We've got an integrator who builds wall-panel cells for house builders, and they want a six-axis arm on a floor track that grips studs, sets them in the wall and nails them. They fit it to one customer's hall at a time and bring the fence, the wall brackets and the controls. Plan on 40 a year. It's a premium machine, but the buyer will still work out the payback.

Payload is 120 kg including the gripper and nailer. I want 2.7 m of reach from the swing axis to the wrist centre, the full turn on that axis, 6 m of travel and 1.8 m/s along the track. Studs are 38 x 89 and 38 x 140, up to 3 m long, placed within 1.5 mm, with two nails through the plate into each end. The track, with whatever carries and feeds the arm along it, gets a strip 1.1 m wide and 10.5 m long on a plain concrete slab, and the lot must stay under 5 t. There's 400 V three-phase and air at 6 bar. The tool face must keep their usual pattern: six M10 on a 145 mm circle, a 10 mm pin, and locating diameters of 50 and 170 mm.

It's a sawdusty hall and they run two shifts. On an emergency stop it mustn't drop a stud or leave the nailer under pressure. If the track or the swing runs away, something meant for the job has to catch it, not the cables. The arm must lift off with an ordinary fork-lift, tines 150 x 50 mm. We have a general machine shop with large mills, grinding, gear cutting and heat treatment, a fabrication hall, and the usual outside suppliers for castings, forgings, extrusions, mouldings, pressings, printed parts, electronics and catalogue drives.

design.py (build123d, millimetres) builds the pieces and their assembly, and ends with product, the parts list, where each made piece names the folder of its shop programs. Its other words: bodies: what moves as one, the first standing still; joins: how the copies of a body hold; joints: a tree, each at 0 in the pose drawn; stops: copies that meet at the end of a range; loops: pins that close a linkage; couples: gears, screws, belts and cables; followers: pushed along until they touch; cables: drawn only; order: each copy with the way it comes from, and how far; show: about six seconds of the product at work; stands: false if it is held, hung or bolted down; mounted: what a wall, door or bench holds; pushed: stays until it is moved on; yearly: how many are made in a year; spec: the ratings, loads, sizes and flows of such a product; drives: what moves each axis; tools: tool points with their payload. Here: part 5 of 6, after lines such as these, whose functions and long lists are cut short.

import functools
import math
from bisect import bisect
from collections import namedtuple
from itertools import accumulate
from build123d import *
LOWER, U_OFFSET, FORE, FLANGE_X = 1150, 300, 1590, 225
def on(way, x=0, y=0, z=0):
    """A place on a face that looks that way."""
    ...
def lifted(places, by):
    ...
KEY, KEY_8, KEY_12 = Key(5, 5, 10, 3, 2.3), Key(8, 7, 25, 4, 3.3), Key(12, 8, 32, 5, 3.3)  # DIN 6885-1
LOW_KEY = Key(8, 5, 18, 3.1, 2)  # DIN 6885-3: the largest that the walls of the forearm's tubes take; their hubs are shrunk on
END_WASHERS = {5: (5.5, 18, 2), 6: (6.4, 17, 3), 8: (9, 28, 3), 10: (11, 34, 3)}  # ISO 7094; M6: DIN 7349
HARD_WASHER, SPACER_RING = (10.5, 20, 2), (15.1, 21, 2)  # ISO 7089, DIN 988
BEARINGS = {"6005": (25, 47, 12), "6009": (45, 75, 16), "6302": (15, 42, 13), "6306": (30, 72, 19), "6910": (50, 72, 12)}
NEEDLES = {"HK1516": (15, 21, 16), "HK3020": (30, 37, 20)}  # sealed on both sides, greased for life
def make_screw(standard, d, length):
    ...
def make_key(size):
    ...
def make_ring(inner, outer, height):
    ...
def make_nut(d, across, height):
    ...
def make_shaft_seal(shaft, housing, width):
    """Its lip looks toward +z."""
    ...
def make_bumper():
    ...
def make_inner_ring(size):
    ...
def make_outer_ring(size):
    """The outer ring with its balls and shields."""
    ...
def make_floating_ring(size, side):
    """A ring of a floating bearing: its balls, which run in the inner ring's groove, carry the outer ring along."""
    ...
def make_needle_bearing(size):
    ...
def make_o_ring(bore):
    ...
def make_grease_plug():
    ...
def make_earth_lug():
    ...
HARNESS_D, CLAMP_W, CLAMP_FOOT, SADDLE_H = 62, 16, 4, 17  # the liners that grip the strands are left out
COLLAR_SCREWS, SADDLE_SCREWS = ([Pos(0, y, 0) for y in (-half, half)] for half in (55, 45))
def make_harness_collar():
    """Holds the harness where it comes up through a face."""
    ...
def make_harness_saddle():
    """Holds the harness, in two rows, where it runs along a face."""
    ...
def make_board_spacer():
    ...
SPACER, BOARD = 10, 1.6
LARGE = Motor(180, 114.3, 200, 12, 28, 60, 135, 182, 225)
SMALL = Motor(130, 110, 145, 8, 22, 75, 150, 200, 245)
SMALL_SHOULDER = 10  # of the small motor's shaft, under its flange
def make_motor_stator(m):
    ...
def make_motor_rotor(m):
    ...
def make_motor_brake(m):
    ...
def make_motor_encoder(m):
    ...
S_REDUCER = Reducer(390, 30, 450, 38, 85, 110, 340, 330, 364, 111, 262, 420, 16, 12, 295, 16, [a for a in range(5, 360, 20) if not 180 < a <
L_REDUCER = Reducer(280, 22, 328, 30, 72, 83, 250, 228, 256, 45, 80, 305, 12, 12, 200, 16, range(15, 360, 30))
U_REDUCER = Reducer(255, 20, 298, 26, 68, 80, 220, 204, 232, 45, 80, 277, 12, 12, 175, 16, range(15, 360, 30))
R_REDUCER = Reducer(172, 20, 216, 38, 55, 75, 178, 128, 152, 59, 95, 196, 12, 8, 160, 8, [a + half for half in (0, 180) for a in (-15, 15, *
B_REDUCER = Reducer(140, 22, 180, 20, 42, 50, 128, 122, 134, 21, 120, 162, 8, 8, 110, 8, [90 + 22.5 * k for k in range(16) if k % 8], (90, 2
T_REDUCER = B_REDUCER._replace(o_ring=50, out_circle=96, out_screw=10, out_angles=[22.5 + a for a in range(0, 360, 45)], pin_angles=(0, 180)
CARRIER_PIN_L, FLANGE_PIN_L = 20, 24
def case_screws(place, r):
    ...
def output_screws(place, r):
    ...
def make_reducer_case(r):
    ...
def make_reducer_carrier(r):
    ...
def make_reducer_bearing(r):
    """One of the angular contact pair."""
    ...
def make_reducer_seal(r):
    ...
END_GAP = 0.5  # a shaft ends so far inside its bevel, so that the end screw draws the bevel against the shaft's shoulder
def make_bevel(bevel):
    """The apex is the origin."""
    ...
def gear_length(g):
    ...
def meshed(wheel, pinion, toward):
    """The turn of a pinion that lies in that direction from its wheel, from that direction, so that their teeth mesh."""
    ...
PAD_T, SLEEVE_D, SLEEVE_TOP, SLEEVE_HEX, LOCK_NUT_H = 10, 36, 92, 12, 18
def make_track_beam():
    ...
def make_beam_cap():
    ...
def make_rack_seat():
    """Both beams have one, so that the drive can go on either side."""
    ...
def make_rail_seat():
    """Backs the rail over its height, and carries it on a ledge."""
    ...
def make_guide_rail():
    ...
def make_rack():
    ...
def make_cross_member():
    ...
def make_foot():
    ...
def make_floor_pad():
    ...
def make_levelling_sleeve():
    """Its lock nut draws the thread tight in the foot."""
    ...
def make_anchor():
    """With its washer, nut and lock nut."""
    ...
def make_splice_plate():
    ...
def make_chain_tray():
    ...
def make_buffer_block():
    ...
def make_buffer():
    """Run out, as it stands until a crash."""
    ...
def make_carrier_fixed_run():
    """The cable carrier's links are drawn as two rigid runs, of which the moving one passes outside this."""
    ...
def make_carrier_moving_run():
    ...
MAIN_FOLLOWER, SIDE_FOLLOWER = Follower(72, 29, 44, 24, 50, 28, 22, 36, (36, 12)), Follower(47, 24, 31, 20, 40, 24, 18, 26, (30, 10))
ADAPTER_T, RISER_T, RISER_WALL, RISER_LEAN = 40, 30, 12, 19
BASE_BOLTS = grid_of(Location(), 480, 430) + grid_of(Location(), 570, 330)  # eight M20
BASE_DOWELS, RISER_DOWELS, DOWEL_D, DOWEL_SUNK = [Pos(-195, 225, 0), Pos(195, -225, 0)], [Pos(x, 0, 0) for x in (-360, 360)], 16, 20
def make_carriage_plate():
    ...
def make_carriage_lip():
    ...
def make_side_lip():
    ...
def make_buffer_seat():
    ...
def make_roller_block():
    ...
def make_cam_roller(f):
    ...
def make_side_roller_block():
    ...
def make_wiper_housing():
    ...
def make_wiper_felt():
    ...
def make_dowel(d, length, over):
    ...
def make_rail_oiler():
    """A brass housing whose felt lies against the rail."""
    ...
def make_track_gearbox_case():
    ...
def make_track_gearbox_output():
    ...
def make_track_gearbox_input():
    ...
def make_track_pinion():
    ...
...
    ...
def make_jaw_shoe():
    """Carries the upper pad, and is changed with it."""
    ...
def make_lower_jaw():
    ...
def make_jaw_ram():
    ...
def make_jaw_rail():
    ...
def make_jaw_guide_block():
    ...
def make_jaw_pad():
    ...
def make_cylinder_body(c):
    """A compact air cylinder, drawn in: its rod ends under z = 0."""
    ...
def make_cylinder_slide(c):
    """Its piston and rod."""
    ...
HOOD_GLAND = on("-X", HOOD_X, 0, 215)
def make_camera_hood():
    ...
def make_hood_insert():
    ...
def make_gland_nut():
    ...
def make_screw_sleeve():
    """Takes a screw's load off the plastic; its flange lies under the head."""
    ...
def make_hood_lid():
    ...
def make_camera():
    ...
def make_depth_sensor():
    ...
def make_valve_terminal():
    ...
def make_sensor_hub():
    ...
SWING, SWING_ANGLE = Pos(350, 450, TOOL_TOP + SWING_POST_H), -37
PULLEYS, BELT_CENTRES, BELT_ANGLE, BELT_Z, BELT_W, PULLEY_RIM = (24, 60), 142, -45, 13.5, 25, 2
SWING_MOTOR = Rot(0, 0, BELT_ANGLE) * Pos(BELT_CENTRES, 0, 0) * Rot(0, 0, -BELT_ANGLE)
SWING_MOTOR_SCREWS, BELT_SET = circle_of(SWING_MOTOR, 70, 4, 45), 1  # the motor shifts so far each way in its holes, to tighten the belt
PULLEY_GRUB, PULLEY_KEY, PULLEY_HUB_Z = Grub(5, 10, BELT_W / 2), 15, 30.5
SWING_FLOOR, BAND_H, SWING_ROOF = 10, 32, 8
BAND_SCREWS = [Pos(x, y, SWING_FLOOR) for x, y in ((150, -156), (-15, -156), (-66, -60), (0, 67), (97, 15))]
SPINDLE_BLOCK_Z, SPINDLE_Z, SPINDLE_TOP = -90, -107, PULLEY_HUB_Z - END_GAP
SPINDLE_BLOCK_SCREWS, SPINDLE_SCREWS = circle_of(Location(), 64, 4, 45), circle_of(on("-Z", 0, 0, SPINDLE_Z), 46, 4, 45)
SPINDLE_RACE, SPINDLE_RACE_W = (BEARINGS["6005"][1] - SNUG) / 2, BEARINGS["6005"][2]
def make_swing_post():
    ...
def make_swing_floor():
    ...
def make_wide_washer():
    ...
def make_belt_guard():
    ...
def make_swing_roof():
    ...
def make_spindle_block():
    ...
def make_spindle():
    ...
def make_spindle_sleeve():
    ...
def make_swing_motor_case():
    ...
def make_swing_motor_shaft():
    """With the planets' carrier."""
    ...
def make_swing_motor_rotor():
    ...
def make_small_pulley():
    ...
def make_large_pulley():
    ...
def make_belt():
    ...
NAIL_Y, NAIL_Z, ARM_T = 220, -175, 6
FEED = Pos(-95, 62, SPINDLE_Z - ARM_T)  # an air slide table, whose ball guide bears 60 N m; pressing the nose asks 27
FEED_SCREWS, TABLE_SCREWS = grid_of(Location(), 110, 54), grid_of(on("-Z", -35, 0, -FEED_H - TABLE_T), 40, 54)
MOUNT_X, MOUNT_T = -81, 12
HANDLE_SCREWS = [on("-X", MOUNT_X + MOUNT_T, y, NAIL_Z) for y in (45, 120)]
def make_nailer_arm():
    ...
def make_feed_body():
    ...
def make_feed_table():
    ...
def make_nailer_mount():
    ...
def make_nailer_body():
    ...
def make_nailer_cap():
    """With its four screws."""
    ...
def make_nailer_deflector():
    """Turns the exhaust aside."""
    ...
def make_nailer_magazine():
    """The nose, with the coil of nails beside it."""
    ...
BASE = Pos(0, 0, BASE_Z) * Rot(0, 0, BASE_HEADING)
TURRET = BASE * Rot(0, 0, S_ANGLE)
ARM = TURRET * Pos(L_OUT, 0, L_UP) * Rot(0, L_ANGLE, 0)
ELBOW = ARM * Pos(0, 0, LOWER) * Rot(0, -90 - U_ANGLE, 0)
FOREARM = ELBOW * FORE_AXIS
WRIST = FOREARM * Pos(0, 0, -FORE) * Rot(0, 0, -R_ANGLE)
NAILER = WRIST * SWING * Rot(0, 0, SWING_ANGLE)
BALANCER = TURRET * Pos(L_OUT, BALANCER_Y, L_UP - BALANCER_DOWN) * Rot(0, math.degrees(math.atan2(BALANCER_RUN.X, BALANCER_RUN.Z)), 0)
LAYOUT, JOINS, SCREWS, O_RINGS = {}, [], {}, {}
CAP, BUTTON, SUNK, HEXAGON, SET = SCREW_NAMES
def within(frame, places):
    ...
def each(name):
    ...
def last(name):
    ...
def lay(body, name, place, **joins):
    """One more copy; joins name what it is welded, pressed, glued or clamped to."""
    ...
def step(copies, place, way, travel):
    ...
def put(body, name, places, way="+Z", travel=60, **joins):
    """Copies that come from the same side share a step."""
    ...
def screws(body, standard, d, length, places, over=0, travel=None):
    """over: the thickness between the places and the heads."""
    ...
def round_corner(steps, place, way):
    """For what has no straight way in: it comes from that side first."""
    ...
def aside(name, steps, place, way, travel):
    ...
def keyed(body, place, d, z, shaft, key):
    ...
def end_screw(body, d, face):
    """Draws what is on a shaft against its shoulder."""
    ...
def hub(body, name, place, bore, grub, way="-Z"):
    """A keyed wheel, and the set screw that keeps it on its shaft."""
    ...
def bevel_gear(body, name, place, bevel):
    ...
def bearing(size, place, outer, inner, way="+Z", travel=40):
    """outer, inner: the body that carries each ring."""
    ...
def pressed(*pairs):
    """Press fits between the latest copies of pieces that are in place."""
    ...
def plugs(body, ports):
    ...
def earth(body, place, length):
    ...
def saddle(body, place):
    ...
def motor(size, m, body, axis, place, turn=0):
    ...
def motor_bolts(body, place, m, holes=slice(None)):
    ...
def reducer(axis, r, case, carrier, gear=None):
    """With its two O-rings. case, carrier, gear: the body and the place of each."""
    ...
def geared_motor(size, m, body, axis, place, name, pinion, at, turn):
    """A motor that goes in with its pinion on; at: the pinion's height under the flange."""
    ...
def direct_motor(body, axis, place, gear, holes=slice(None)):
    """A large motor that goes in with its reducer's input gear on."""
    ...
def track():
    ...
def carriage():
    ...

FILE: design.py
def base_and_turret():
    seat, panel = BASE * S_SEAT, BASE * PANEL
    steps = put("carriage", "Base dowel", lifted(within(BASE, BASE_DOWELS), -DOWEL_SUNK))
    steps += aside("base", put("carriage", "Base", [BASE]) + plugs("carriage", [BASE * S_DRAIN]), BASE, "+Z", 60) + screws("carriage", HEXAGON, 20, 65, within(BASE, BASE_BOLTS), BASE_PLATE)
    steps += put("carriage", "Tube seal", [BASE * Pos(0, 0, FLOOR_Z - TUBE_SEAL_W)], press=["Base-1"])
    cartridge = put("S stop", "Crush tube", [BASE * S_STOP * CARTRIDGE * on("+X", z=STOP_SHOE_H / 2)])
    for shoe, way in zip(within(BASE * S_STOP, STOP_SHOES), ("-X", "+X")):
        cartridge += put("S stop", "Stop shoe", [shoe], way, weld=["Crush tube-1"])
    steps += put("carriage", "Base dowel", lifted(within(BASE * SHELF, CHANNEL_PINS), -SHELF_DOWEL_SUNK)) + put("carriage", "Stop channel", [BASE * S_STOP], travel=60)
    steps += screws("carriage", CAP, 12, 30, within(BASE * S_STOP, CHANNEL_SCREWS), -CHANNEL_SUNK)
    steps += aside("stop cartridge", cartridge, BASE, "+Z", 60) + put("carriage", "Stop keeper", [BASE * KEEPER]) + screws("carriage", SUNK, 6, 16, within(BASE * KEEPER, KEEPER_SCREWS), KEEPER_T)
    steps += put("carriage", "Front cover", [BASE * FRONT_COVER]) + screws("carriage", BUTTON, 6, 12, within(BASE * FRONT_COVER, FRONT_SCREWS), COVER_T)
    fitted = put("carriage", "Connector panel", [panel]) + [s for name, socket in SOCKETS.items() for s in put("carriage", name, [panel * socket.place])]
    fitted += screws("carriage", CAP, 4, 10, [hole for socket in SQUARE_SOCKETS.values() for hole in socket_screws(panel * socket.place, socket)], 4)
    fitted += put("carriage", "Board spacer", board_holes(panel * BATTERY_BOARD, BATTERY_SIZE)) + put("carriage", "Battery board", [panel * BATTERY_BOARD * Pos(0, 0, SPACER)])
    fitted += screws("carriage", CAP, 3, 8, board_holes(panel * BATTERY_BOARD, BATTERY_SIZE), SPACER + BOARD)
    steps += aside("panel", fitted, panel, "+Z", 60) + screws("carriage", BUTTON, 6, 12, within(panel, PANEL_SCREWS), COVER_T)
    steps += earth("carriage", BASE * BASE_EARTH, 16)
    steps += aside("S reducer", reducer("S", S_REDUCER, ("carriage", seat), ("turret", TURRET * S_SEAT), ("S gear", TURRET * S_SEAT)), seat, "+Z", 100)
    steps += screws("carriage", CAP, 12, 60, case_screws(seat, S_REDUCER), S_REDUCER.thick)
    steps += put("S gear", "S wheel", [TURRET * Pos(0, 0, S_GEAR_Z)], press=["S reducer input-1"])
    steps += put("S gear", "Tube seal", [TURRET * Pos(0, 0, S_GEAR_Z + S_WHEEL.width - TUBE_SEAL_W - 2)], press=["S reducer input-1"])
    turret = put("turret", "Turret", [TURRET]) + put("turret", "Cable tube", [TURRET], travel=250, press=["Turret-1"])  # on the press, over a hollow anvil in the gear chamber
    steps += aside("turret", turret, TURRET, "+Z", 250) + screws("turret", CAP, 16, 80, output_screws(TURRET, S_REDUCER), DECK_Z)
    steps += put("turret", "Harness collar", [TURRET * HARNESS_COLLAR]) + screws("turret", BUTTON, 6, 12, within(TURRET * HARNESS_COLLAR, COLLAR_SCREWS), CLAMP_FOOT)
    steps += plugs("turret", within(TURRET, S_PORTS + L_PORTS)) + put("turret", "Bumper", within(TURRET, L_BUMPERS), travel=20)
    steps += geared_motor("Large", LARGE, "turret", "S", TURRET * S_MOTOR, "S pinion", S_PINION, S_GEAR_Z - MOTOR_PAD_Z, meshed(S_WHEEL, S_PINION, S_MOTOR_ANGLE))
    for k, fork in enumerate(within(TURRET, FORKS), 1):
        bracket = put("turret", "Fork bar", [fork]) + put("turret", "Fork eye", [fork * Pos(x * FORK_SPAN / 2, 0, 0) for x in (-1, 1)], "+Y", weld=[last("Fork bar")])
        bracket += put("turret", "Fork tie", [fork], "+Y", 200, weld=each("Fork eye")[-2:])
        steps += aside(f"fork bracket {k}", bracket, fork, "+Y", 60) + screws("turret", HEXAGON, 16, 45, within(fork, FORK_SCREWS), FORK_T)
    return steps


def arms():
    seat, drive = TURRET * L_SEAT, TURRET * L_MOTOR
    steps = aside("L reducer", reducer("L", L_REDUCER, ("turret", seat), ("lower arm", ARM * on("-Y", y=CHEEK_Y))), seat, "+Z", 300)
    steps += screws("turret", CAP, 12, 50, case_screws(seat, L_REDUCER), L_REDUCER.thick)
    steps += direct_motor("turret", "L", drive, "L reducer input")
    steps += put("lower arm", "Lower arm", [ARM], "-Y", 300) + screws("lower arm", CAP, 16, 55, output_screws(ARM * L_WEB, L_REDUCER))
    steps += put("lower arm", "Shoulder cover", [ARM * L_COVER]) + screws("lower arm", BUTTON, 6, 12, cover_screws(ARM * L_COVER, L_COVER_D), COVER_T) + saddle("lower arm", ARM * L_COVER * ARM_SADDLE)
    pins = {"turret": TURRET * LOW_PIN, "lower arm": ARM * HIGH_PIN}
    for (body, pin), casting in zip(pins.items(), ("Turret-1", "Lower arm-1")):
        steps += put(body, "Balancer pin", [pin], press=[casting])
    balancer = step([lay("balancer rod", "Balancer rod", BALANCER), lay("balancer cylinder", "Balancer cylinder", BALANCER)], BALANCER, "-Y", 100)
    for (body, pin), end in zip(pins.items(), ("rod", "cylinder")):
        eye = pin * Pos(0, 0, EYE_OUT)
        balancer += step([lay(f"balancer {end}", "Eye bearing outer ring", eye, press=[f"Balancer {end}-1"]), lay(body, "Eye bearing inner ring", eye)], eye, "+Z", 50)
    steps += aside("balancer", balancer, BALANCER, "-Y", 100)
    for body, pin in pins.items():
        steps += put(body, "Pin cap", [pin * Pos(0, 0, PIN_CAP_Z)]) + screws(body, CAP, 12, 160, [pin], PIN_CAP_Z + PIN_CAP_T)
    steps += put("lower arm", "Bumper", within(ARM, U_BUMPERS), travel=20)
    seat, drive = ELBOW * U_SEAT, ELBOW * U_MOTOR
    elbow = put("elbow", "Elbow casing", [ELBOW]) + plugs("elbow", within(ELBOW, U_PORTS + CHAMBER_PORTS))
    elbow += aside("U reducer", reducer("U", U_REDUCER, ("elbow", seat), ("lower arm", ARM * on("-Y", 0, CASING_Y, LOWER))), seat, "+Z", 250)
    elbow += screws("elbow", CAP, 12, 45, case_screws(seat, U_REDUCER), U_REDUCER.thick)
    elbow += direct_motor("elbow", "U", drive, "U reducer input", slice(2))
    elbow += put("elbow", "Harness bracket", [ELBOW * BRACKET], "+X") + screws("elbow", CAP, LARGE.screw, 40, within(ELBOW * BRACKET, BRACKET_SCREWS), BRACKET_T) + saddle("elbow", ELBOW * BRACKET * ELBOW_SADDLE)
    steps += aside("elbow", elbow, ELBOW, "+Y", 300) + screws("lower arm", CAP, 16, 55, output_screws(ARM * U_WEB, U_REDUCER))
    return steps + put("lower arm", "Elbow cover", [ARM * U_COVER]) + screws("lower arm", BUTTON, 6, 12, cover_screws(ARM * U_COVER, U_COVER_D), COVER_T)


def inner_shaft(axis, outer):
    """A shaft goes from above into the one round it, after the steadies, which a mandrel presses to their depth, and before the bearings at the ends."""
    needle, body, tube = SHAFTS[outer].needle, f"{axis} shaft", f"{outer} shaft"
    name, width = f"Needle bearing {needle}", NEEDLES[needle][2]
    steps = [s for z, way in zip(SHAFTS[outer].steadies, ("-Z", "+Z")) for s in put(tube, name, [FOREARM * Pos(0, 0, z - width / 2)], way, 500, press=[last(tube)])]
    steps += put(body, body, [FOREARM], travel=1500)
    ends = [FOREARM * Pos(0, 0, shaft_top(outer) - width), FOREARM * on("-Z", z=SHAFTS[outer].low + width)]
    return steps + put(tube, name, ends, travel=250, press=[last(tube)])


def thrust_bearing(face):
    """Its thick race lies on that face of the B shaft or wheel."""
    heights = accumulate((size[2] for size in THRUST_PARTS.values()), initial=0)
    return step([lay(body, name, face * Pos(0, 0, z)) for body, name, z in zip(("B shaft", "T shaft", "T shaft"), THRUST_PARTS, heights)], face, "+Z", 60)


def wrist_motor(axis):
    """A motor that goes in with its pinion and two rings clamped between a shoulder and an end screw."""
    place, rotor, angle = ELBOW * WRIST_MOTORS[axis], f"{axis} rotor", MOTOR_ANGLES[axis]
    turn, above = angle + meshed(WHEELS[axis], WRIST_PINION, angle), round((WHEEL_ZS["T"] - WHEEL_ZS[axis]) / WHEEL_STEP)
    steps, seat = motor("Small", SMALL, "elbow", axis, place, turn), place * Rot(0, 0, turn) * Pos(0, 0, -SMALL_SHOULDER)
    stack = [("Distance ring", WHEEL_STEP)] * 2
    stack.insert(above, ("Wrist pinion", gear_length(WRIST_PINION)))
    for name, length in stack:
        seat *= Pos(0, 0, -length)
        steps += put(rotor, name, [seat], "-Z", 80)
    return aside(f"{axis} motor", steps + end_screw(rotor, 8, seat * on("-Z")), place, "+Z", 120) + motor_bolts("elbow", place, SMALL)


def forearm():
    seat, centre = FOREARM * R_SEAT, FOREARM * Pos(0, 0, -FORE)
    steps = put("elbow", "Forearm", [FOREARM]) + plugs("elbow", within(FOREARM, R_PORTS)) + put("R shaft", "R shaft", [FOREARM], travel=1200)
    steps += bearing("6009", FOREARM * Pos(0, 0, ROOT_BEARING_Z), "elbow", "R shaft", travel=200) + pressed(("Bearing 6009 inner ring", "R shaft"))
    steps += put("elbow", "Root seal", [FOREARM * Pos(0, 0, ROOT_SEAL_Z)], travel=200, press=["Forearm-1"])
    steps += put("elbow", "Forearm seal", [FOREARM * on("-Z", z=FORE_SEAL_CUT[-1][1])], travel=130, press=["Forearm-1"]) + keyed("R shaft", FOREARM, SHAFT_DS["R"], R_KEY_Z, "R shaft", LOW_KEY)
    steps += aside("R reducer", reducer("R", R_REDUCER, ("elbow", seat), ("wrist base", WRIST * on("-Z", z=FORE + BELL_Z)), ("R shaft", seat)), seat, "+Z", 100) + pressed(("R shaft", "R reducer input"))
    steps += screws("elbow", CAP, 8, 55, case_screws(seat, R_REDUCER), R_REDUCER.thick)
    steps += inner_shaft("B", "R") + inner_shaft("T", "B")
    steps += [s for axis, d in SHAFT_DS.items() if axis != "T" for s in keyed(f"{axis} shaft", FOREARM, d, shaft_keys(axis)[0], f"{axis} shaft", LOW_KEY)]
    for axis, d in SHAFT_DS.items():
        shaft = f"{axis} shaft"
        if axis == "T":
            recess = FOREARM * wheel_place("B") * on("-Z", z=WHEELS["B"].cap.recess[1])
            steps += thrust_bearing(recess) + put(shaft, "Disc spring", [recess * Pos(0, 0, THRUST_H)])
            steps += keyed(shaft, FOREARM, d, shaft_keys(axis)[0], shaft, KEY)
        steps += put(shaft, f"{axis} wheel", [FOREARM * wheel_place(axis)], "-Z", 140, press=[last(shaft)])
    steps += end_screw("T shaft", 5, FOREARM * Pos(0, 0, shaft_top("T"))) + put("wrist base", "Neck sleeve", [WRIST], "-Z", 200)
    steps += bearing("6306", WRIST * Pos(0, 0, NECK_BEARING_Z), "wrist base", "B shaft", "-Z", 150) + pressed(("Bearing 6306 inner ring", "B shaft"))
    steps += put("B shaft", "Pinion sleeve", [WRIST], "-Z", 120)
    steps += bevel_gear("B shaft", "B bevel pinion", centre, B_BEVELS[0]) + thrust_bearing(FOREARM * on("-Z", z=SHAFTS["B"].low))
    steps += bevel_gear("T shaft", "T bevel pinion", centre, T_BEVELS[0])
    steps += put("wrist base", "Carrier pin", lifted(within(WRIST, R_PINS), -CARRIER_PIN_L / 2), "-Z")
    steps += put("wrist base", "Wrist base", [WRIST], "-Z", 250, press=["Bearing 6306 outer ring-1"]) + screws("wrist base", CAP, 8, 30, output_screws(WRIST * on("-Z", z=NECK_FLANGE_Z), R_REDUCER))
    steps = aside("forearm", steps, FOREARM, "-Z", 200)
    for half, way in ((FORE_SCREWS[:6], "+Y"), (FORE_SCREWS[6:], "-Y")):
        seats = lifted(within(ELBOW * FORE_SEAT, half), FORE_FLANGE)
        steps += round_corner(put("elbow", "Hard washer", seats, travel=10) + screws("elbow", CAP, 10, 40, seats, HARD_WASHER[2]), ELBOW * FORE_SEAT, way)
    return steps + [s for axis in WHEELS for s in wrist_motor(axis)]


def cross_shaft(k, gear, name, bevel):
    """A trunnion with its shaft, two bearings and both gears. The spur gear is pressed on at the bench, while the shaft's other end stands on the press table."""
    body, trunnion, axis = f"cross shaft {k + 1}", WRIST * TRUNNIONS[k], WRIST * CROSS_AXES[k]
    steps = put("wrist housing", "Trunnion", [trunnion]) + put(body, "Cross shaft", [axis], travel=100)
    for z, way in ((TRUNNION_Y, "-Z"), (TRUNNION_END - SMALL_RACE_W, "+Z")):
        steps += bearing("6302", trunnion * Pos(0, 0, z), "wrist housing", body, way) + pressed(("Bearing 6302 outer ring", "Trunnion"), ("Bearing 6302 inner ring", "Cross shaft"))
    for z, way in ((bevel.back, "-Z"), *((z, "+Z") for z in range(TRUNNION_END, SPUR_Y, SPACER_RING[2]))):
        steps += put(body, "Spacer ring", [axis * Pos(0, 0, z)], way)
    steps += keyed(body, axis, 15, CROSS_KEY, "Cross shaft", KEY) + put(body, gear, [axis * Pos(0, 0, SPUR_Y)], press=[last("Cross shaft")])
    steps += end_screw(body, 5, axis * Pos(0, 0, CROSS_ENDS[1] + END_GAP)) + bevel_gear(body, name, axis, bevel)
    return aside(body, steps, trunnion, "+Z", 100) + screws("wrist housing", BUTTON, 5, 12, within(trunnion, TRUNNION_SCREWS), TRUNNION_FLANGE, 40)


def wrist():
    seat, back = WRIST * B_SEAT, WRIST * B_SEAT * on("-Z")
    steps = put("wrist base", "Head seal", [WRIST * HEAD_SHOULDER * on("-Z", z=-HEAD_SEAL_SUNK)], "-Z", press=["Wrist base-1"])
    steps += bearing("6910", WRIST * HEAD_SHOULDER, "wrist base", "wrist housing") + pressed(("Bearing 6910 outer ring", "Wrist base"))
    steps += plugs("wrist base", within(WRIST, HEAD_PORTS))
    steps += aside("wrist housing", put("wrist housing", "Wrist housing", [WRIST]) + plugs("wrist housing", within(WRIST, CONE_PORTS)), WRIST, "+X", 200)
    steps += put("wrist base", "Carrier pin", lifted(within(WRIST, B_PINS), -CARRIER_PIN_L / 2))
    unit = reducer("B", B_REDUCER, ("wrist housing", seat), ("wrist base", seat), ("B input", seat))
    unit += bevel_gear("B input", "B bevel wheel", WRIST * on("-Y"), B_BEVELS[1])
    steps += aside("B reducer", unit, seat, "-Z", 120) + screws("wrist base", CAP, 8, 90, output_screws(back, B_REDUCER), B_REDUCER.sunk)
    steps += put("wrist housing", "Reducer cap", [back]) + plugs("wrist housing", [back * CAP_PORT]) + screws("wrist housing", CAP, 8, 40, case_screws(back, B_REDUCER), CAP_FLANGE)
    steps += cross_shaft(0, "Cross wheel", "T bevel wheel", T_BEVELS[1]) + cross_shaft(1, "Cross pinion", "T bevel pinion", T_BEVELS[0])
    steps += put("wrist housing", "Wrist gasket", [WRIST], "+Y") + put("wrist housing", "Wrist cover", [WRIST], "+Y")
    steps += screws("wrist housing", BUTTON, 5, 16, within(WRIST, WRIST_COVER_SCREWS), GASKET_GAP + WRIST_COVER_T) + plugs("wrist housing", lifted(within(WRIST, WRIST_PORTS), 2))
    seat = WRIST * T_SEAT
    unit = reducer("T", T_REDUCER, ("wrist housing", seat), ("tool", seat), ("T input", seat))
    unit += bevel_gear("T input", "T bevel wheel", WRIST * on("+X", CROSS_X), T_BEVELS[1])
    steps += aside("T reducer", unit, seat, "+Z", 80) + screws("wrist housing", CAP, 8, 35, case_screws(seat, T_REDUCER), T_REDUCER.thick)
    steps += put("tool", "Flange pin", lifted(within(WRIST * FLANGE, CARRIER_PINS), -FLANGE_T - FLANGE_PIN_L / 2))
    return steps + put("tool", "Tool flange", [WRIST * FLANGE]) + screws("tool", CAP, T_REDUCER.out_screw, 25, output_screws(WRIST * FLANGE, T_REDUCER), -FLANGE_SUNK)


def elbow_fittings():
    box = ELBOW * BOX
    steps = put("elbow", "Motor guard", [ELBOW], "-Y", 300) + screws("elbow", BUTTON, 6, 12, within(ELBOW, GUARD_SCREWS), GUARD_T)
    steps += put("elbow", "Air filter", [ELBOW], "+Y") + screws("elbow", BUTTON, 6, 12, within(ELBOW, FILTER_SCREWS), 4)
    steps += put("elbow", "Box plate", [box]) + screws("elbow", SUNK, 8, 16, within(ELBOW, BOX_PLATE_SCREWS), 6)
    steps += put("elbow", "Box body", [box]) + screws("elbow", BUTTON, 6, 10, within(box, BOX_SCREWS), BOX_WALL)
    steps += put("elbow", "Valve board", [box * IO_BOARD * Pos(0, 0, 6)], travel=120) + screws("elbow", CAP, 3, 8, board_holes(box * IO_BOARD, IO_SIZE), 6 + BOARD)
    steps += put("elbow", "Dump valve", [box * DUMP], travel=120) + screws("elbow", CAP, 4, 30, within(box * DUMP, DUMP_SCREWS), DUMP_T)
    steps += put("elbow", "Exhaust silencer", [box * EXHAUST]) + put("elbow", "Breather", [box * BREATHER])
    steps += put("elbow", "Cable gland", within(box, BOX_GLANDS)) + put("elbow", "Box lid", [box]) + put("elbow", "Box latch", [box * Pos(x, BOX_W / 2, BOX_DEEP) for x in (-130, 130)], "+Y")
    return steps + [{"put": [lay("elbow", "Hose strap", FOREARM, clamp=["Forearm-1"])], "in_place": "wound"}]


def air_cylinder(name, place, fixed, moving):
    return step([lay(fixed, f"{name} cylinder body", place), lay(moving, f"{name} cylinder slide", place)], place, "-Y", 60)


def gripper(k, side):
    """One side plate with its cylinder, fence and jaws."""
    jaw, plate, outside = f"jaw {k + 1}", WRIST * Pos(0, side * (SIDE_Y + SIDE_T / 2) - SIDE_T / 2, 0), SIDE_Y + SIDE_T
    cylinder, guide, holder, way = WRIST * JAW_CYLINDERS[k], WRIST * JAW_GUIDES[k], WRIST * JAW_SIDES[k], "+Y" if side > 0 else "-Y"
    steps = put("tool", "Side plate", [plate])
    steps += air_cylinder("Jaw", cylinder, "tool", jaw) + screws("tool", CAP, 6, 20, within(cylinder, cylinder_side_holes(JAW_CYLINDER)), SIDE_T)
    steps += step([lay("tool", "Jaw guide block", guide), lay(jaw, "Jaw rail", guide)], guide, "-Y", 60) + screws("tool", CAP, 5, 20, within(guide, GUIDE_SCREWS), SIDE_T)
    steps += put(jaw, "Jaw ram", [guide], "-Y") + screws(jaw, CAP, 6, 20, within(guide, PROFILE_SCREWS), RAM_T - RAM_SUNK)
    steps += put("tool", "Jaw block", [holder], "-Y") + screws("tool", CAP, 8, 25, within(WRIST, side_holes([(JAW_X + x, z) for x, z in JAW_BLOCK_SCREWS], side, outside)))
    shoe = put("tool", "Jaw shoe", [holder]) + put("tool", "Jaw pad", [holder * Pos(0, 0, GRIP_Z)], "-Z", glue=[last("Jaw shoe")])
    steps += put("tool", "Upper jaw", [holder], "-Z") + aside(f"shoe {k + 1}", shoe, holder, "-Z", 60) + screws("tool", CAP, 6, 70, within(holder, UPPER_JAW_SCREWS), JAW_TOP - SHOE_Z)
    lower = put(jaw, "Lower jaw", [WRIST * Pos(0, 0, LOWER_JAW_TOP - LOWER_JAW_T / 2) * Rot(90 - 90 * side, 0, 0)]) + put(jaw, "Jaw pad", [holder * Pos(0, 0, LOWER_JAW_TOP)], glue=[last("Lower jaw")])
    steps += aside(f"lower {jaw}", lower, WRIST, "-Z", 100) + screws(jaw, CAP, 8, 30, within(guide, RAM_SCREWS), LOWER_JAW_T) + screws(jaw, CAP, 8, 25, [cylinder * ROD_END], LOWER_JAW_T)
    steps += put("tool", "Stud fence", [WRIST * Pos(0, side * (outside + FENCE_T / 2) - FENCE_T / 2, 0)], way) + screws("tool", CAP, 8, 20, within(WRIST, side_holes(FENCE_SCREWS, side, outside)), FENCE_T)
    return aside(f"gripper {k + 1}", steps, WRIST, way, 120) + screws("tool", CAP, 8, 25, within(WRIST, side_holes(SIDE_SCREWS, side, outside)))


def nailer_swing():
    swing, drive, feed = WRIST * SWING, WRIST * SWING * SWING_MOTOR, NAILER * FEED
    unit = put("tool", "Spindle block", [swing])
    for z, way in ((SPINDLE_BLOCK_Z, "-Z"), (-SPINDLE_RACE_W, "+Z")):
        unit += bearing("6005", swing * Pos(0, 0, z), "tool", "swing", way) + pressed(("Bearing 6005 outer ring", "Spindle block"))
        if way == "-Z":
            unit += put("swing", "Spindle sleeve", [NAILER], travel=100)
    unit += put("swing", "Spindle", [NAILER], "-Z", 150, press=each("Bearing 6005 inner ring")) + keyed("swing", NAILER, 25, PULLEY_KEY, "Spindle", KEY_8)
    steps = unit + put("tool", "Swing floor", [swing]) + screws("tool", SUNK, 6, 20, within(swing, SPINDLE_BLOCK_SCREWS), SWING_FLOOR)
    steps += step([lay("tool", "Swing motor case", drive), lay("swing motor", "Swing motor shaft", drive), lay("swing rotor", "Swing motor rotor", drive)], drive, "-Z", 60)
    steps += put("tool", "Wide washer", lifted(within(swing, SWING_MOTOR_SCREWS), SWING_FLOOR)) + screws("tool", CAP, 5, 20, within(swing, SWING_MOTOR_SCREWS), SWING_FLOOR + 2)
    steps += put("swing", "Large pulley", [NAILER * Pos(0, 0, BELT_Z)]) + end_screw("swing", 10, NAILER * Pos(0, 0, PULLEY_HUB_Z))
    steps += hub("swing motor", "Small pulley", drive * Pos(0, 0, BELT_Z), 14, PULLEY_GRUB, "+Z")
    steps += [{"put": [lay("tool", "Belt", swing * Rot(0, 0, BELT_ANGLE) * Pos(0, 0, BELT_Z))], "in_place": "wound"}]
    steps += put("tool", "Belt guard", [swing]) + put("tool", "Swing roof", [swing]) + screws("tool", SUNK, 6, 50, within(swing, BAND_SCREWS), BAND_H + SWING_ROOF)
    gun = step([lay("nailer", f"Nailer {part}", NAILER) for part in ("body", "cap", "deflector", "magazine")], NAILER, "+Z", 60)
    gun += put("nailer", "Nailer mount", [NAILER], "-X") + screws("nailer", CAP, 8, 25, within(NAILER, HANDLE_SCREWS), MOUNT_T)
    gun += step([lay("swing", "Feed cylinder body", feed), lay("nailer", "Feed cylinder slide", feed)], feed, "+Z", 60) + screws("nailer", CAP, 6, 20, within(feed, TABLE_SCREWS), MOUNT_T)
    gun += put("swing", "Nailer arm", [NAILER], travel=100) + screws("swing", CAP, 6, 16, within(feed, FEED_SCREWS), ARM_T)
    steps += aside("nailer", gun, NAILER, "-Z", 100) + screws("swing", CAP, 6, 16, within(NAILER, SPINDLE_SCREWS), ARM_T)
    return put("tool", "Swing post", [WRIST]) + aside("nailer swing", steps, WRIST, "+Y", 200) + screws("tool", CAP, 8, 65, within(WRIST, SWING_SCREWS), SWING_POST_H + SWING_FLOOR)

def tool():
    ribs, flange = within(WRIST, RIBS), WRIST * FLANGE
    frame = put("tool", "Tool deck", [WRIST]) + put("tool", "Tool rib", ribs, "-Z") + screws("tool", SUNK, 8, 30, [rib * hole for rib in ribs for hole in RIB_TOP_SCREWS], TOOL_DECK_T)
    frame += put("tool", "Back plate", [WRIST], "-X") + screws("tool", CAP, 8, 35, within(WRIST, DECK_SCREWS) + [rib * hole for rib in ribs for hole in RIB_BACK_SCREWS], BACK_T)
    steps = put("tool", "Flange pin", [flange * TOOL_PIN * Pos(0, 0, -FLANGE_PIN_L / 2)]) + put("tool", "Tool pilot", [flange])
    steps += aside("tool frame", frame, WRIST, "+X", 60) + screws("tool", CAP, 10, 40, within(flange, TOOL_SCREWS), BACK_T)
    for name, holes in (("Depth sensor", SENSOR_SCREWS), ("Valve terminal", VALVE_SCREWS), ("Sensor hub", HUB_SCREWS)):
        steps += put("tool", name, [WRIST]) + screws("tool", CAP, 6, 25, within(WRIST, holes))
    hood = put("tool", "Camera hood", [WRIST]) + put("tool", "Hood insert", within(WRIST, lifted(HOOD_LID_SCREWS, -4)), press=["Camera hood-1"])
    hood += put("tool", "Cable gland", [WRIST * HOOD_GLAND]) + put("tool", "Gland nut", [WRIST * HOOD_GLAND * Pos(0, 0, -HOOD_WALL)], "-Z", 20)
    hood += put("tool", "Screw sleeve", within(WRIST, lifted(HOOD_SCREWS, 8) + CAMERA_SCREWS))
    hood += put("tool", "Camera", [WRIST], "+X") + screws("tool", CAP, 6, 16, within(WRIST, CAMERA_SCREWS), 1.5)
    steps += aside("hood", hood, WRIST, "+Z", 60) + screws("tool", CAP, 6, 20, within(WRIST, HOOD_SCREWS), 9.5)
    steps += put("tool", "Hood lid", [WRIST]) + screws("tool", BUTTON, 4, 12, within(WRIST, HOOD_LID_SCREWS))
    return steps + gripper(0, 1) + gripper(1, -1) + nailer_swing()


ORDER = track() + carriage() + base_and_turret() + arms() + forearm() + wrist() + elbow_fittings() + tool()


def placed(name, piece):
    return [place * piece for _, place in LAYOUT[name]]


if __name__ == "__main__":
    assembly = Compound(children=[
        *placed("Track beam", make_track_beam()),  # Track beam
        *placed("Cross member", make_cross_member()),  # Cross member
        *placed("Rack seat", make_rack_seat()),  # Rack seat
        *placed("Rail seat", make_rail_seat()),  # Rail seat
        *placed("Beam cap", make_beam_cap()),  # Beam cap
        *placed("Foot", make_foot()),  # Foot
        *placed("Splice plate", make_splice_plate()),  # Splice plate
        *placed("Levelling sleeve", make_levelling_sleeve()),  # Levelling sleeve
        *placed("Floor pad", make_floor_pad()),  # Floor pad
        *placed("Levelling lock nut", make_nut(SLEEVE_D, 55, LOCK_NUT_H)),  # Levelling lock nut
        *placed("Anchor", make_anchor()),  # Anchor
        *placed("Guide rail", make_guide_rail()),  # Guide rail
        *placed("Rack", make_rack()),  # Rack
        *placed("Chain tray", make_chain_tray()),  # Chain tray
        *placed("Earth lug", make_earth_lug()),  # Earth lug
        *placed("Carriage plate", make_carriage_plate()),  # Carriage plate
        *placed("Carriage lip", make_carriage_lip()),  # Carriage lip
        *placed("Side lip", make_side_lip()),  # Side lip
        *placed("Buffer seat", make_buffer_seat()),  # Buffer seat
        *placed("Roller block", make_roller_block()),  # Roller block
        *placed("Side roller block", make_side_roller_block()),  # Side roller block
        *placed("Cam roller", make_cam_roller(MAIN_FOLLOWER)),  # Cam roller
        *placed("Roller nut", make_nut(MAIN_FOLLOWER.stud, *MAIN_FOLLOWER.nut)),  # Roller nut
        *placed("Side roller", make_cam_roller(SIDE_FOLLOWER)),  # Side roller
        *placed("Side roller nut", make_nut(SIDE_FOLLOWER.stud, *SIDE_FOLLOWER.nut)),  # Side roller nut
        *placed("Wiper housing", make_wiper_housing()),  # Wiper housing
        *placed("Wiper felt", make_wiper_felt()),  # Wiper felt
        *placed("Rail oiler", make_rail_oiler()),  # Rail oiler
        *placed("Felt axle", make_felt_axle()),  # Felt axle
        *placed("Felt pinion", make_felt_pinion()),  # Felt pinion
        *placed("Lubricator", make_lubricator()),  # Lubricator
        *placed("Pinion guard", make_pinion_guard()),  # Pinion guard
        *placed("Screw sleeve", make_screw_sleeve()),  # Screw sleeve
        *placed("Buffer", make_buffer()),  # Buffer
        *placed("Buffer block", make_buffer_block()),  # Buffer block
        *placed("Track gearbox case", make_track_gearbox_case()),  # Track gearbox case
        *placed("Track gearbox output", make_track_gearbox_output()),  # Track gearbox output
        *placed("Flange pin", make_dowel(10, FLANGE_PIN_L, -0.01)),  # Flange pin
        *placed("Track pinion", make_track_pinion()),  # Track pinion
        *placed("Large motor stator", make_motor_stator(LARGE)),  # Large motor stator
        *placed("Large motor brake", make_motor_brake(LARGE)),  # Large motor brake
        *placed("Large motor encoder", make_motor_encoder(LARGE)),  # Large motor encoder
        *placed("Large motor rotor", make_motor_rotor(LARGE)),  # Large motor rotor
        *placed("O-ring 117", make_o_ring(117)),  # O-ring 117
        *placed("Track gearbox input", make_track_gearbox_input()),  # Track gearbox input
        *placed("Carrier post", make_carrier_post()),  # Carrier post
        *placed("Carrier fixed run", make_carrier_fixed_run()),  # Carrier fixed run
        *placed("Carrier moving run", make_carrier_moving_run()),  # Carrier moving run
        *placed("Riser foot", make_riser_foot()),  # Riser foot
        *placed("Riser end", make_riser_end()),  # Riser end
        *placed("Riser side", make_riser_side()),  # Riser side
        *placed("Riser top", make_riser_top()),  # Riser top
        *placed("Riser dowel", make_dowel(DOWEL_D, 2 * DOWEL_SUNK + ADAPTER_T, -0.01)),  # Riser dowel
        *placed("Adapter plate", make_adapter_plate()),  # Adapter plate
        *placed("Base dowel", make_dowel(DOWEL_D, 2 * DOWEL_SUNK, -0.01)),  # Base dowel
        *placed("Base", make_base()),  # Base
        *placed("Grease plug", make_grease_plug()),  # Grease plug
        *placed("Tube seal", make_shaft_seal(TUBE_D - 1, TUBE_SEAL_D, TUBE_SEAL_W)),  # Tube seal
        *placed("Crush tube", make_crush_tube()),  # Crush tube
        *placed("Stop shoe", make_stop_shoe()),  # Stop shoe
        *placed("Stop channel", make_stop_channel()),  # Stop channel
        *placed("Stop keeper", make_stop_keeper()),  # Stop keeper
        *placed("Front cover", make_front_cover()),  # Front cover
        *placed("Connector panel", make_connector_panel()),  # Connector panel
        *placed("Main motor socket", make_square_socket(SOCKETS["Main motor socket"])),  # Main motor socket
        *placed("Wrist motor socket", make_square_socket(SOCKETS["Wrist motor socket"])),  # Wrist motor socket
        *placed("Encoder socket", make_square_socket(SOCKETS["Encoder socket"])),  # Encoder socket
        *placed("Panel socket", make_panel_socket(SOCKETS["Panel socket"])),  # Panel socket
        *placed("Network socket", make_panel_socket(SOCKETS["Network socket"])),  # Network socket
        *placed("Air bulkhead", make_air_bulkhead(SOCKETS["Air bulkhead"])),  # Air bulkhead
        *placed("Board spacer", make_board_spacer()),  # Board spacer
        *placed("Battery board", make_battery_board()),  # Battery board
        *placed("S reducer case", make_reducer_case(S_REDUCER)),  # S reducer case
        *placed("S reducer bearing", make_reducer_bearing(S_REDUCER)),  # S reducer bearing
        *placed("S reducer seal", make_reducer_seal(S_REDUCER)),  # S reducer seal
        *placed("S reducer carrier", make_reducer_carrier(S_REDUCER)),  # S reducer carrier
        *placed("S reducer input", make_s_reducer_input()),  # S reducer input
        *placed("O-ring 393", make_o_ring(393)),  # O-ring 393
        *placed("O-ring 262", make_o_ring(262)),  # O-ring 262
        *placed("S wheel", make_s_wheel()),  # S wheel
        *placed("Turret", make_turret()),  # Turret
        *placed("Cable tube", make_cable_tube()),  # Cable tube
        *placed("Harness collar", make_harness_collar()),  # Harness collar
        *placed("Bumper", make_bumper()),  # Bumper
        *placed("S pinion", make_s_pinion()),  # S pinion
        *placed("Fork bar", make_fork_bar()),  # Fork bar
        *placed("Fork eye", make_fork_eye()),  # Fork eye
        *placed("Fork tie", make_fork_tie()),  # Fork tie
        *placed("L reducer case", make_reducer_case(L_REDUCER)),  # L reducer case
        *placed("L reducer bearing", make_reducer_bearing(L_REDUCER)),  # L reducer bearing
        *placed("L reducer seal", make_reducer_seal(L_REDUCER)),  # L reducer seal
        *placed("L reducer carrier", make_reducer_carrier(L_REDUCER)),  # L reducer carrier
        *placed("O-ring 283", make_o_ring(283)),  # O-ring 283
        *placed("O-ring 80", make_o_ring(80)),  # O-ring 80
        *placed("L reducer input", make_l_reducer_input()),  # L reducer input
        *placed("Lower arm", make_lower_arm()),  # Lower arm
        *placed("Shoulder cover", make_shoulder_cover()),  # Shoulder cover
        *placed("Harness saddle", make_harness_saddle()),  # Harness saddle
        *placed("Balancer pin", make_balancer_pin()),  # Balancer pin
        *placed("Balancer rod", make_balancer_rod()),  # Balancer rod
        *placed("Balancer cylinder", make_balancer_cylinder()),  # Balancer cylinder
        *placed("Eye bearing outer ring", make_eye_race()),  # Eye bearing outer ring
        *placed("Eye bearing inner ring", make_eye_ball()),  # Eye bearing inner ring
        *placed("Pin cap", make_pin_cap()),  # Pin cap
        *placed("Elbow casing", make_elbow_casing()),  # Elbow casing
        *placed("U reducer case", make_reducer_case(U_REDUCER)),  # U reducer case
        *placed("U reducer bearing", make_reducer_bearing(U_REDUCER)),  # U reducer bearing
        *placed("U reducer seal", make_reducer_seal(U_REDUCER)),  # U reducer seal
        *placed("U reducer carrier", make_reducer_carrier(U_REDUCER)),  # U reducer carrier
        *placed("O-ring 258", make_o_ring(258)),  # O-ring 258
        *placed("U reducer input", make_u_reducer_input()),  # U reducer input
        *placed("Harness bracket", make_harness_bracket()),  # Harness bracket
        *placed("Elbow cover", make_elbow_cover()),  # Elbow cover
        *placed("Forearm", make_forearm()),  # Forearm
        *placed("R shaft", make_r_shaft()),  # R shaft
        *placed("Bearing 6009 outer ring", make_floating_ring("6009", "outer")),  # Bearing 6009 outer ring
        *placed("Bearing 6009 inner ring", make_floating_ring("6009", "inner")),  # Bearing 6009 inner ring
        *placed("Root seal", make_shaft_seal(*BEARINGS["6009"][:2], ROOT_SEAL_W)),  # Root seal
        *placed("Forearm seal", make_shaft_seal(SHAFT_DS["R"], R_SEAL_D, R_SEAL_W)),  # Forearm seal
        *placed("Low key", make_key(LOW_KEY)),  # Low key
        *placed("R reducer case", make_reducer_case(R_REDUCER)),  # R reducer case
        *placed("R reducer bearing", make_reducer_bearing(R_REDUCER)),  # R reducer bearing
        *placed("R reducer seal", make_reducer_seal(R_REDUCER)),  # R reducer seal
        *placed("R reducer carrier", make_reducer_carrier(R_REDUCER)),  # R reducer carrier
        *placed("R reducer input", make_r_reducer_input()),  # R reducer input
        *placed("O-ring 175", make_o_ring(175)),  # O-ring 175
        *placed("O-ring 95", make_o_ring(95)),  # O-ring 95
        *placed("Needle bearing HK3020", make_needle_bearing("HK3020")),  # Needle bearing HK3020
        *placed("B shaft", make_b_shaft()),  # B shaft
        *placed("Needle bearing HK1516", make_needle_bearing("HK1516")),  # Needle bearing HK1516
        *placed("T shaft", make_t_shaft()),  # T shaft
        *placed("R wheel", make_r_wheel()),  # R wheel
        *placed("B wheel", make_b_wheel()),  # B wheel
        *placed("Thrust race", make_ring(*THRUST_PARTS["Thrust race"])),  # Thrust race
        *placed("Thrust cage", make_ring(*THRUST_PARTS["Thrust cage"])),  # Thrust cage
        *placed("Thrust washer", make_ring(*THRUST_PARTS["Thrust washer"])),  # Thrust washer
        *placed("Disc spring", make_disc_spring()),  # Disc spring
        *placed("Key", make_key(KEY)),  # Key
        *placed("T wheel", make_t_wheel()),  # T wheel
        *placed("End washer M5", make_ring(*END_WASHERS[5])),  # End washer M5
        *placed("Neck sleeve", make_neck_sleeve()),  # Neck sleeve
        *placed("Bearing 6306 outer ring", make_outer_ring("6306")),  # Bearing 6306 outer ring
        *placed("Bearing 6306 inner ring", make_inner_ring("6306")),  # Bearing 6306 inner ring
        *placed("Pinion sleeve", make_pinion_sleeve()),  # Pinion sleeve
        *placed("B bevel pinion", make_bevel(B_BEVELS[0])),  # B bevel pinion
        *placed("T bevel pinion", make_bevel(T_BEVELS[0])),  # T bevel pinion
        *placed("End washer M6", make_ring(*END_WASHERS[6])),  # End washer M6
        *placed("Carrier pin", make_dowel(8, CARRIER_PIN_L, -0.01)),  # Carrier pin
        *placed("Wrist base", make_wrist_base()),  # Wrist base
        *placed("Hard washer", make_ring(*HARD_WASHER)),  # Hard washer
        *placed("Small motor stator", make_motor_stator(SMALL)),  # Small motor stator
        *placed("Small motor brake", make_motor_brake(SMALL)),  # Small motor brake
        *placed("Small motor encoder", make_motor_encoder(SMALL)),  # Small motor encoder
        *placed("Small motor rotor", make_motor_rotor(SMALL)),  # Small motor rotor
        *placed("O-ring 113", make_o_ring(113)),  # O-ring 113
        *placed("Distance ring", make_distance_ring()),  # Distance ring
        *placed("Wrist pinion", make_wrist_pinion()),  # Wrist pinion
        *placed("End washer M8", make_ring(*END_WASHERS[8])),  # End washer M8
        *placed("Head seal", make_shaft_seal(TRUNNION_D, HEAD_SEAL_D, HEAD_SEAL_W)),  # Head seal
        *placed("Bearing 6910 outer ring", make_outer_ring("6910")),  # Bearing 6910 outer ring
        *placed("Bearing 6910 inner ring", make_inner_ring("6910")),  # Bearing 6910 inner ring
        *placed("Wrist housing", make_wrist_housing()),  # Wrist housing
        *placed("B reducer case", make_reducer_case(B_REDUCER)),  # B reducer case
        *placed("B reducer bearing", make_reducer_bearing(B_REDUCER)),  # B reducer bearing
        *placed("B reducer seal", make_reducer_seal(B_REDUCER)),  # B reducer seal
        *placed("B reducer carrier", make_reducer_carrier(B_REDUCER)),  # B reducer carrier
        *placed("B reducer input", make_b_reducer_input()),  # B reducer input
        *placed("O-ring 143", make_o_ring(143)),  # O-ring 143
        *placed("O-ring 120", make_o_ring(120)),  # O-ring 120
        *placed("B bevel wheel", make_bevel(B_BEVELS[1])),  # B bevel wheel
        *placed("Reducer cap", make_reducer_cap()),  # Reducer cap
        *placed("Trunnion", make_trunnion()),  # Trunnion
        *placed("Cross shaft", make_cross_shaft()),  # Cross shaft
        *placed("Bearing 6302 outer ring", make_outer_ring("6302")),  # Bearing 6302 outer ring
        *placed("Bearing 6302 inner ring", make_inner_ring("6302")),  # Bearing 6302 inner ring
        *placed("Spacer ring", make_ring(*SPACER_RING)),  # Spacer ring
        *placed("Cross wheel", make_cross_wheel()),  # Cross wheel
        *placed("T bevel wheel", make_bevel(T_BEVELS[1])),  # T bevel wheel
        *placed("Cross pinion", make_cross_pinion()),  # Cross pinion
        *placed("Wrist gasket", make_wrist_gasket()),  # Wrist gasket
        *placed("Wrist cover", make_wrist_cover()),  # Wrist cover
        *placed("T reducer case", make_reducer_case(T_REDUCER)),  # T reducer case
        *placed("T reducer bearing", make_reducer_bearing(T_REDUCER)),  # T reducer bearing
        *placed("T reducer seal", make_reducer_seal(T_REDUCER)),  # T reducer seal
        *placed("T reducer carrier", make_reducer_carrier(T_REDUCER)),  # T reducer carrier
        *placed("T reducer input", make_t_reducer_input()),  # T reducer input
        *placed("O-ring 50", make_o_ring(50)),  # O-ring 50
        *placed("Tool flange", make_tool_flange()),  # Tool flange
        *placed("Motor guard", make_motor_guard()),  # Motor guard
        *placed("Air filter", make_air_filter()),  # Air filter
        *placed("Box plate", make_box_plate()),  # Box plate
        *placed("Box body", make_box_body()),  # Box body
        *placed("Valve board", make_valve_board()),  # Valve board
        *placed("Dump valve", make_dump_valve()),  # Dump valve
        *placed("Exhaust silencer", make_exhaust_silencer()),  # Exhaust silencer
        *placed("Breather", make_breather()),  # Breather
        *placed("Cable gland", make_cable_gland()),  # Cable gland
        *placed("Box lid", make_box_lid()),  # Box lid
        *placed("Box latch", make_box_latch()),  # Box latch
        *placed("Hose strap", make_hose_strap()),  # Hose strap
        *placed("Tool deck", make_tool_deck()),  # Tool deck
        *placed("Tool rib", make_tool_rib()),  # Tool rib
        *placed("Back plate", make_back_plate()),  # Back plate
        *placed("Tool pilot", make_tool_pilot()),  # Tool pilot
        *placed("Depth sensor", make_depth_sensor()),  # Depth sensor
        *placed("Valve terminal", make_valve_terminal()),  # Valve terminal
        *placed("Sensor hub", make_sensor_hub()),  # Sensor hub
        *placed("Camera hood", make_camera_hood()),  # Camera hood
        *placed("Hood insert", make_hood_insert()),  # Hood insert
        *placed("Gland nut", make_gland_nut()),  # Gland nut
        *placed("Camera", make_camera()),  # Camera
        *placed("Hood lid", make_hood_lid()),  # Hood lid
        *placed("Side plate", make_side_plate()),  # Side plate
        *placed("Jaw cylinder body", make_cylinder_body(JAW_CYLINDER)),  # Jaw cylinder body
        *placed("Jaw cylinder slide", make_cylinder_slide(JAW_CYLINDER)),  # Jaw cylinder slide
        *placed("Jaw guide block", make_jaw_guide_block()),  # Jaw guide block
        *placed("Jaw rail", make_jaw_rail()),  # Jaw rail
        *placed("Jaw ram", make_jaw_ram()),  # Jaw ram
        *placed("Jaw block", make_jaw_block()),  # Jaw block
        *placed("Jaw shoe", make_jaw_shoe()),  # Jaw shoe
        *placed("Jaw pad", make_jaw_pad()),  # Jaw pad
        *placed("Upper jaw", make_upper_jaw()),  # Upper jaw
        *placed("Lower jaw", make_lower_jaw()),  # Lower jaw
        *placed("Stud fence", make_stud_fence()),  # Stud fence
        *placed("Spindle block", make_spindle_block()),  # Spindle block
        *placed("Bearing 6005 outer ring", make_outer_ring("6005")),  # Bearing 6005 outer ring
        *placed("Bearing 6005 inner ring", make_inner_ring("6005")),  # Bearing 6005 inner ring
        *placed("Spindle sleeve", make_spindle_sleeve()),  # Spindle sleeve
        *placed("Spindle", make_spindle()),  # Spindle
        *placed("Spindle key", make_key(KEY_8)),  # Spindle key
        *placed("Swing floor", make_swing_floor()),  # Swing floor
        *placed("Swing motor case", make_swing_motor_case()),  # Swing motor case
        *placed("Swing motor shaft", make_swing_motor_shaft()),  # Swing motor shaft
        *placed("Swing motor rotor", make_swing_motor_rotor()),  # Swing motor rotor
        *placed("Wide washer", make_wide_washer()),  # Wide washer
        *placed("Large pulley", make_large_pulley()),  # Large pulley
        *placed("End washer M10", make_ring(*END_WASHERS[10])),  # End washer M10
        *placed("Small pulley", make_small_pulley()),  # Small pulley
        *placed("Belt", make_belt()),  # Belt
        *placed("Belt guard", make_belt_guard()),  # Belt guard
        *placed("Swing roof", make_swing_roof()),  # Swing roof
        *placed("Nailer body", make_nailer_body()),  # Nailer body
        *placed("Nailer cap", make_nailer_cap()),  # Nailer cap
        *placed("Nailer deflector", make_nailer_deflector()),  # Nailer deflector
        *placed("Nailer magazine", make_nailer_magazine()),  # Nailer magazine
        *placed("Nailer mount", make_nailer_mount()),  # Nailer mount
        *placed("Feed cylinder body", make_feed_body()),  # Feed cylinder body
        *placed("Feed cylinder slide", make_feed_table()),  # Feed cylinder slide
        *placed("Nailer arm", make_nailer_arm()),  # Nailer arm
        *placed("Swing post", make_swing_post()),  # Swing post
        *placed("Countersunk screw M6x16", make_screw(SUNK, 6, 16)),  # Countersunk screw M6x16
        *placed("Countersunk screw M6x20", make_screw(SUNK, 6, 20)),  # Countersunk screw M6x20
        *placed("Countersunk screw M6x50", make_screw(SUNK, 6, 50)),  # Countersunk screw M6x50
        *placed("Countersunk screw M8x16", make_screw(SUNK, 8, 16)),  # Countersunk screw M8x16
        *placed("Countersunk screw M8x30", make_screw(SUNK, 8, 30)),  # Countersunk screw M8x30
        *placed("Hexagon bolt M8x10", make_screw(HEXAGON, 8, 10)),  # Hexagon bolt M8x10
        *placed("Hexagon bolt M8x16", make_screw(HEXAGON, 8, 16)),  # Hexagon bolt M8x16
        *placed("Hexagon bolt M10x25", make_screw(HEXAGON, 10, 25)),  # Hexagon bolt M10x25
        *placed("Hexagon bolt M12x25", make_screw(HEXAGON, 12, 25)),  # Hexagon bolt M12x25
        *placed("Hexagon bolt M16x45", make_screw(HEXAGON, 16, 45)),  # Hexagon bolt M16x45
        *placed("Hexagon bolt M20x65", make_screw(HEXAGON, 20, 65)),  # Hexagon bolt M20x65
        *placed("Hexagon bolt M20x90", make_screw(HEXAGON, 20, 90)),  # Hexagon bolt M20x90
        *placed("Set screw M5x10", make_screw(SET, 5, 10)),  # Set screw M5x10
        *placed("Set screw M6x8", make_screw(SET, 6, 8)),  # Set screw M6x8
        *placed("Cap screw M3x8", make_screw(CAP, 3, 8)),  # Cap screw M3x8
        *placed("Cap screw M4x10", make_screw(CAP, 4, 10)),  # Cap screw M4x10
        *placed("Cap screw M4x30", make_screw(CAP, 4, 30)),  # Cap screw M4x30
        *placed("Cap screw M5x20", make_screw(CAP, 5, 20)),  # Cap screw M5x20
        *placed("Cap screw M6x16", make_screw(CAP, 6, 16)),  # Cap screw M6x16
        *placed("Cap screw M6x20", make_screw(CAP, 6, 20)),  # Cap screw M6x20
        *placed("Cap screw M6x25", make_screw(CAP, 6, 25)),  # Cap screw M6x25
        *placed("Cap screw M6x70", make_screw(CAP, 6, 70)),  # Cap screw M6x70
        *placed("Cap screw M8x16", make_screw(CAP, 8, 16)),  # Cap screw M8x16
        *placed("Cap screw M8x20", make_screw(CAP, 8, 20)),  # Cap screw M8x20
        *placed("Cap screw M8x25", make_screw(CAP, 8, 25)),  # Cap screw M8x25
        *placed("Cap screw M8x30", make_screw(CAP, 8, 30)),  # Cap screw M8x30
        *placed("Cap screw M8x35", make_screw(CAP, 8, 35)),  # Cap screw M8x35
        *placed("Cap screw M8x40", make_screw(CAP, 8, 40)),  # Cap screw M8x40
        *placed("Cap screw M8x45", make_screw(CAP, 8, 45)),  # Cap screw M8x45
        *placed("Cap screw M8x55", make_screw(CAP, 8, 55)),  # Cap screw M8x55
        *placed("Cap screw M8x65", make_screw(CAP, 8, 65)),  # Cap screw M8x65
        *placed("Cap screw M8x90", make_screw(CAP, 8, 90)),  # Cap screw M8x90
        *placed("Cap screw M10x25", make_screw(CAP, 10, 25)),  # Cap screw M10x25
        *placed("Cap screw M10x35", make_screw(CAP, 10, 35)),  # Cap screw M10x35
        *placed("Cap screw M10x40", make_screw(CAP, 10, 40)),  # Cap screw M10x40
        *placed("Cap screw M12x30", make_screw(CAP, 12, 30)),  # Cap screw M12x30
        *placed("Cap screw M12x35", make_screw(CAP, 12, 35)),  # Cap screw M12x35
        *placed("Cap screw M12x40", make_screw(CAP, 12, 40)),  # Cap screw M12x40
        *placed("Cap screw M12x45", make_screw(CAP, 12, 45)),  # Cap screw M12x45
        *placed("Cap screw M12x50", make_screw(CAP, 12, 50)),  # Cap screw M12x50
        *placed("Cap screw M12x60", make_screw(CAP, 12, 60)),  # Cap screw M12x60
        *placed("Cap screw M12x160", make_screw(CAP, 12, 160)),  # Cap screw M12x160
        *placed("Cap screw M12x260", make_screw(CAP, 12, 260)),  # Cap screw M12x260
        *placed("Cap screw M16x35", make_screw(CAP, 16, 35)),  # Cap screw M16x35
        *placed("Cap screw M16x50", make_screw(CAP, 16, 50)),  # Cap screw M16x50
        *placed("Cap screw M16x55", make_screw(CAP, 16, 55)),  # Cap screw M16x55
        *placed("Cap screw M16x80", make_screw(CAP, 16, 80)),  # Cap screw M16x80
        *placed("Button screw M4x8", make_screw(BUTTON, 4, 8)),  # Button screw M4x8
        *placed("Button screw M4x12", make_screw(BUTTON, 4, 12)),  # Button screw M4x12
        *placed("Button screw M5x12", make_screw(BUTTON, 5, 12)),  # Button screw M5x12
        *placed("Button screw M5x16", make_screw(BUTTON, 5, 16)),  # Button screw M5x16
        *placed("Button screw M6x10", make_screw(BUTTON, 6, 10)),  # Button screw M6x10
        *placed("Button screw M6x12", make_screw(BUTTON, 6, 12)),  # Button screw M6x12
        *placed("Button screw M8x12", make_screw(BUTTON, 8, 12)),  # Button screw M8x12
    ])

# ======== The product ========
BLUE, YELLOW, ORANGE, BLACK, GREY = "#1256cc paint", "#e2aa14 paint", "#f08c14 paint", "#1d1d20 paint", "#cbcac0 paint"
GREEN, DARK, BRIGHT, PLATED, BLACKENED = "#17a058 plastic", "#18181a plastic", "steel", "zinc steel", "blackened steel"
S235, S355, C45, ALLOY, GEAR_STEEL, DUCTILE, LIGHT_ALLOY = "mild steel S235", "structural steel S355", "steel C45", "alloy steel 42CrMo4", "case-hardening steel 16MnCr5", "ductile iron", "aluminium 6061-T6"
MADE = [
    (S355, GREY, ["Track beam", "Rack seat", "Rail seat", "Cross member", "Beam cap", "Foot", "Splice plate", "Buffer block"]),
    (S235, BLACKENED, ["Floor pad", "Pin cap", "Crush tube"]),
    (S235, BLACK, ["Chain tray", "Harness bracket"]),
    (C45, BRIGHT, ["Guide rail", "Rack", "Spindle", "Cable tube"]),
    (C45, PLATED, ["Roller block"]),
    (C45, BLACKENED, ["Side roller block", "Trunnion", "Tool flange", "Tool pilot"]),
    (S355, BLACKENED, ["Stop shoe"]),
    (S355, BLUE, ["Stop channel"]),
    (S355, ORANGE, ["Carriage plate", "Carriage lip", "Side lip", "Buffer seat"]),
    (S355, BLACK, ["Adapter plate", "Riser foot", "Riser end", "Riser side", "Riser top", "Carrier post", "Motor guard"]),
    (S355, YELLOW, ["Fork bar", "Fork eye", "Fork tie"]),
    (DUCTILE, BLUE, ["Base", "Turret", "Lower arm", "Elbow casing", "Wrist base", "Wrist housing"]),
    ("aluminium A356", BLUE, ["Forearm"]),
    (S235, BLUE, ["Front cover", "Connector panel", "Shoulder cover", "Elbow cover", "Wrist cover", "Stop keeper"]),
    (LIGHT_ALLOY, BLUE, ["Reducer cap"]),
    (S235, BRIGHT, ["Neck sleeve", "Pinion sleeve", "Distance ring", "Spindle sleeve"]),
    (GEAR_STEEL, BRIGHT, ["Track pinion", "S wheel", "S pinion", "R wheel", "B wheel", "T wheel", "Wrist pinion", "Cross wheel", "Cross pinion"]),
    (ALLOY, BRIGHT, ["Balancer pin", "R shaft", "T shaft", "Cross shaft"]),
    ("hardened shaft steel", BRIGHT, ["B shaft"]),
    (LIGHT_ALLOY, "aluminium", ["Box plate", "Back plate", "Tool deck", "Tool rib", "Side plate", "Jaw block", "Stud fence", "Swing post", "Nailer mount"]),
    (LIGHT_ALLOY, BLACK, ["Jaw shoe", "Lower jaw", "Jaw ram", "Spindle block"]),
    (LIGHT_ALLOY, "#55565a paint", ["Belt guard"]),
    (LIGHT_ALLOY, "#9b9993 paint", ["Swing floor", "Swing roof"]),
    (S235, "#4a4b4f paint", ["Nailer arm"]),
    ("PETG", GREEN, ["Camera hood", "Hood lid"]),
    ("PA12", DARK, ["Pinion guard"]),
    (LIGHT_ALLOY, "#4f7a2a paint", ["Upper jaw"]),
    ("rubber NR", "black rubber", ["Jaw pad"]),
    ("rubber NBR", "black rubber", ["Wrist gasket"]),
    ("FR4", "green", ["Battery board", "Valve board"])]
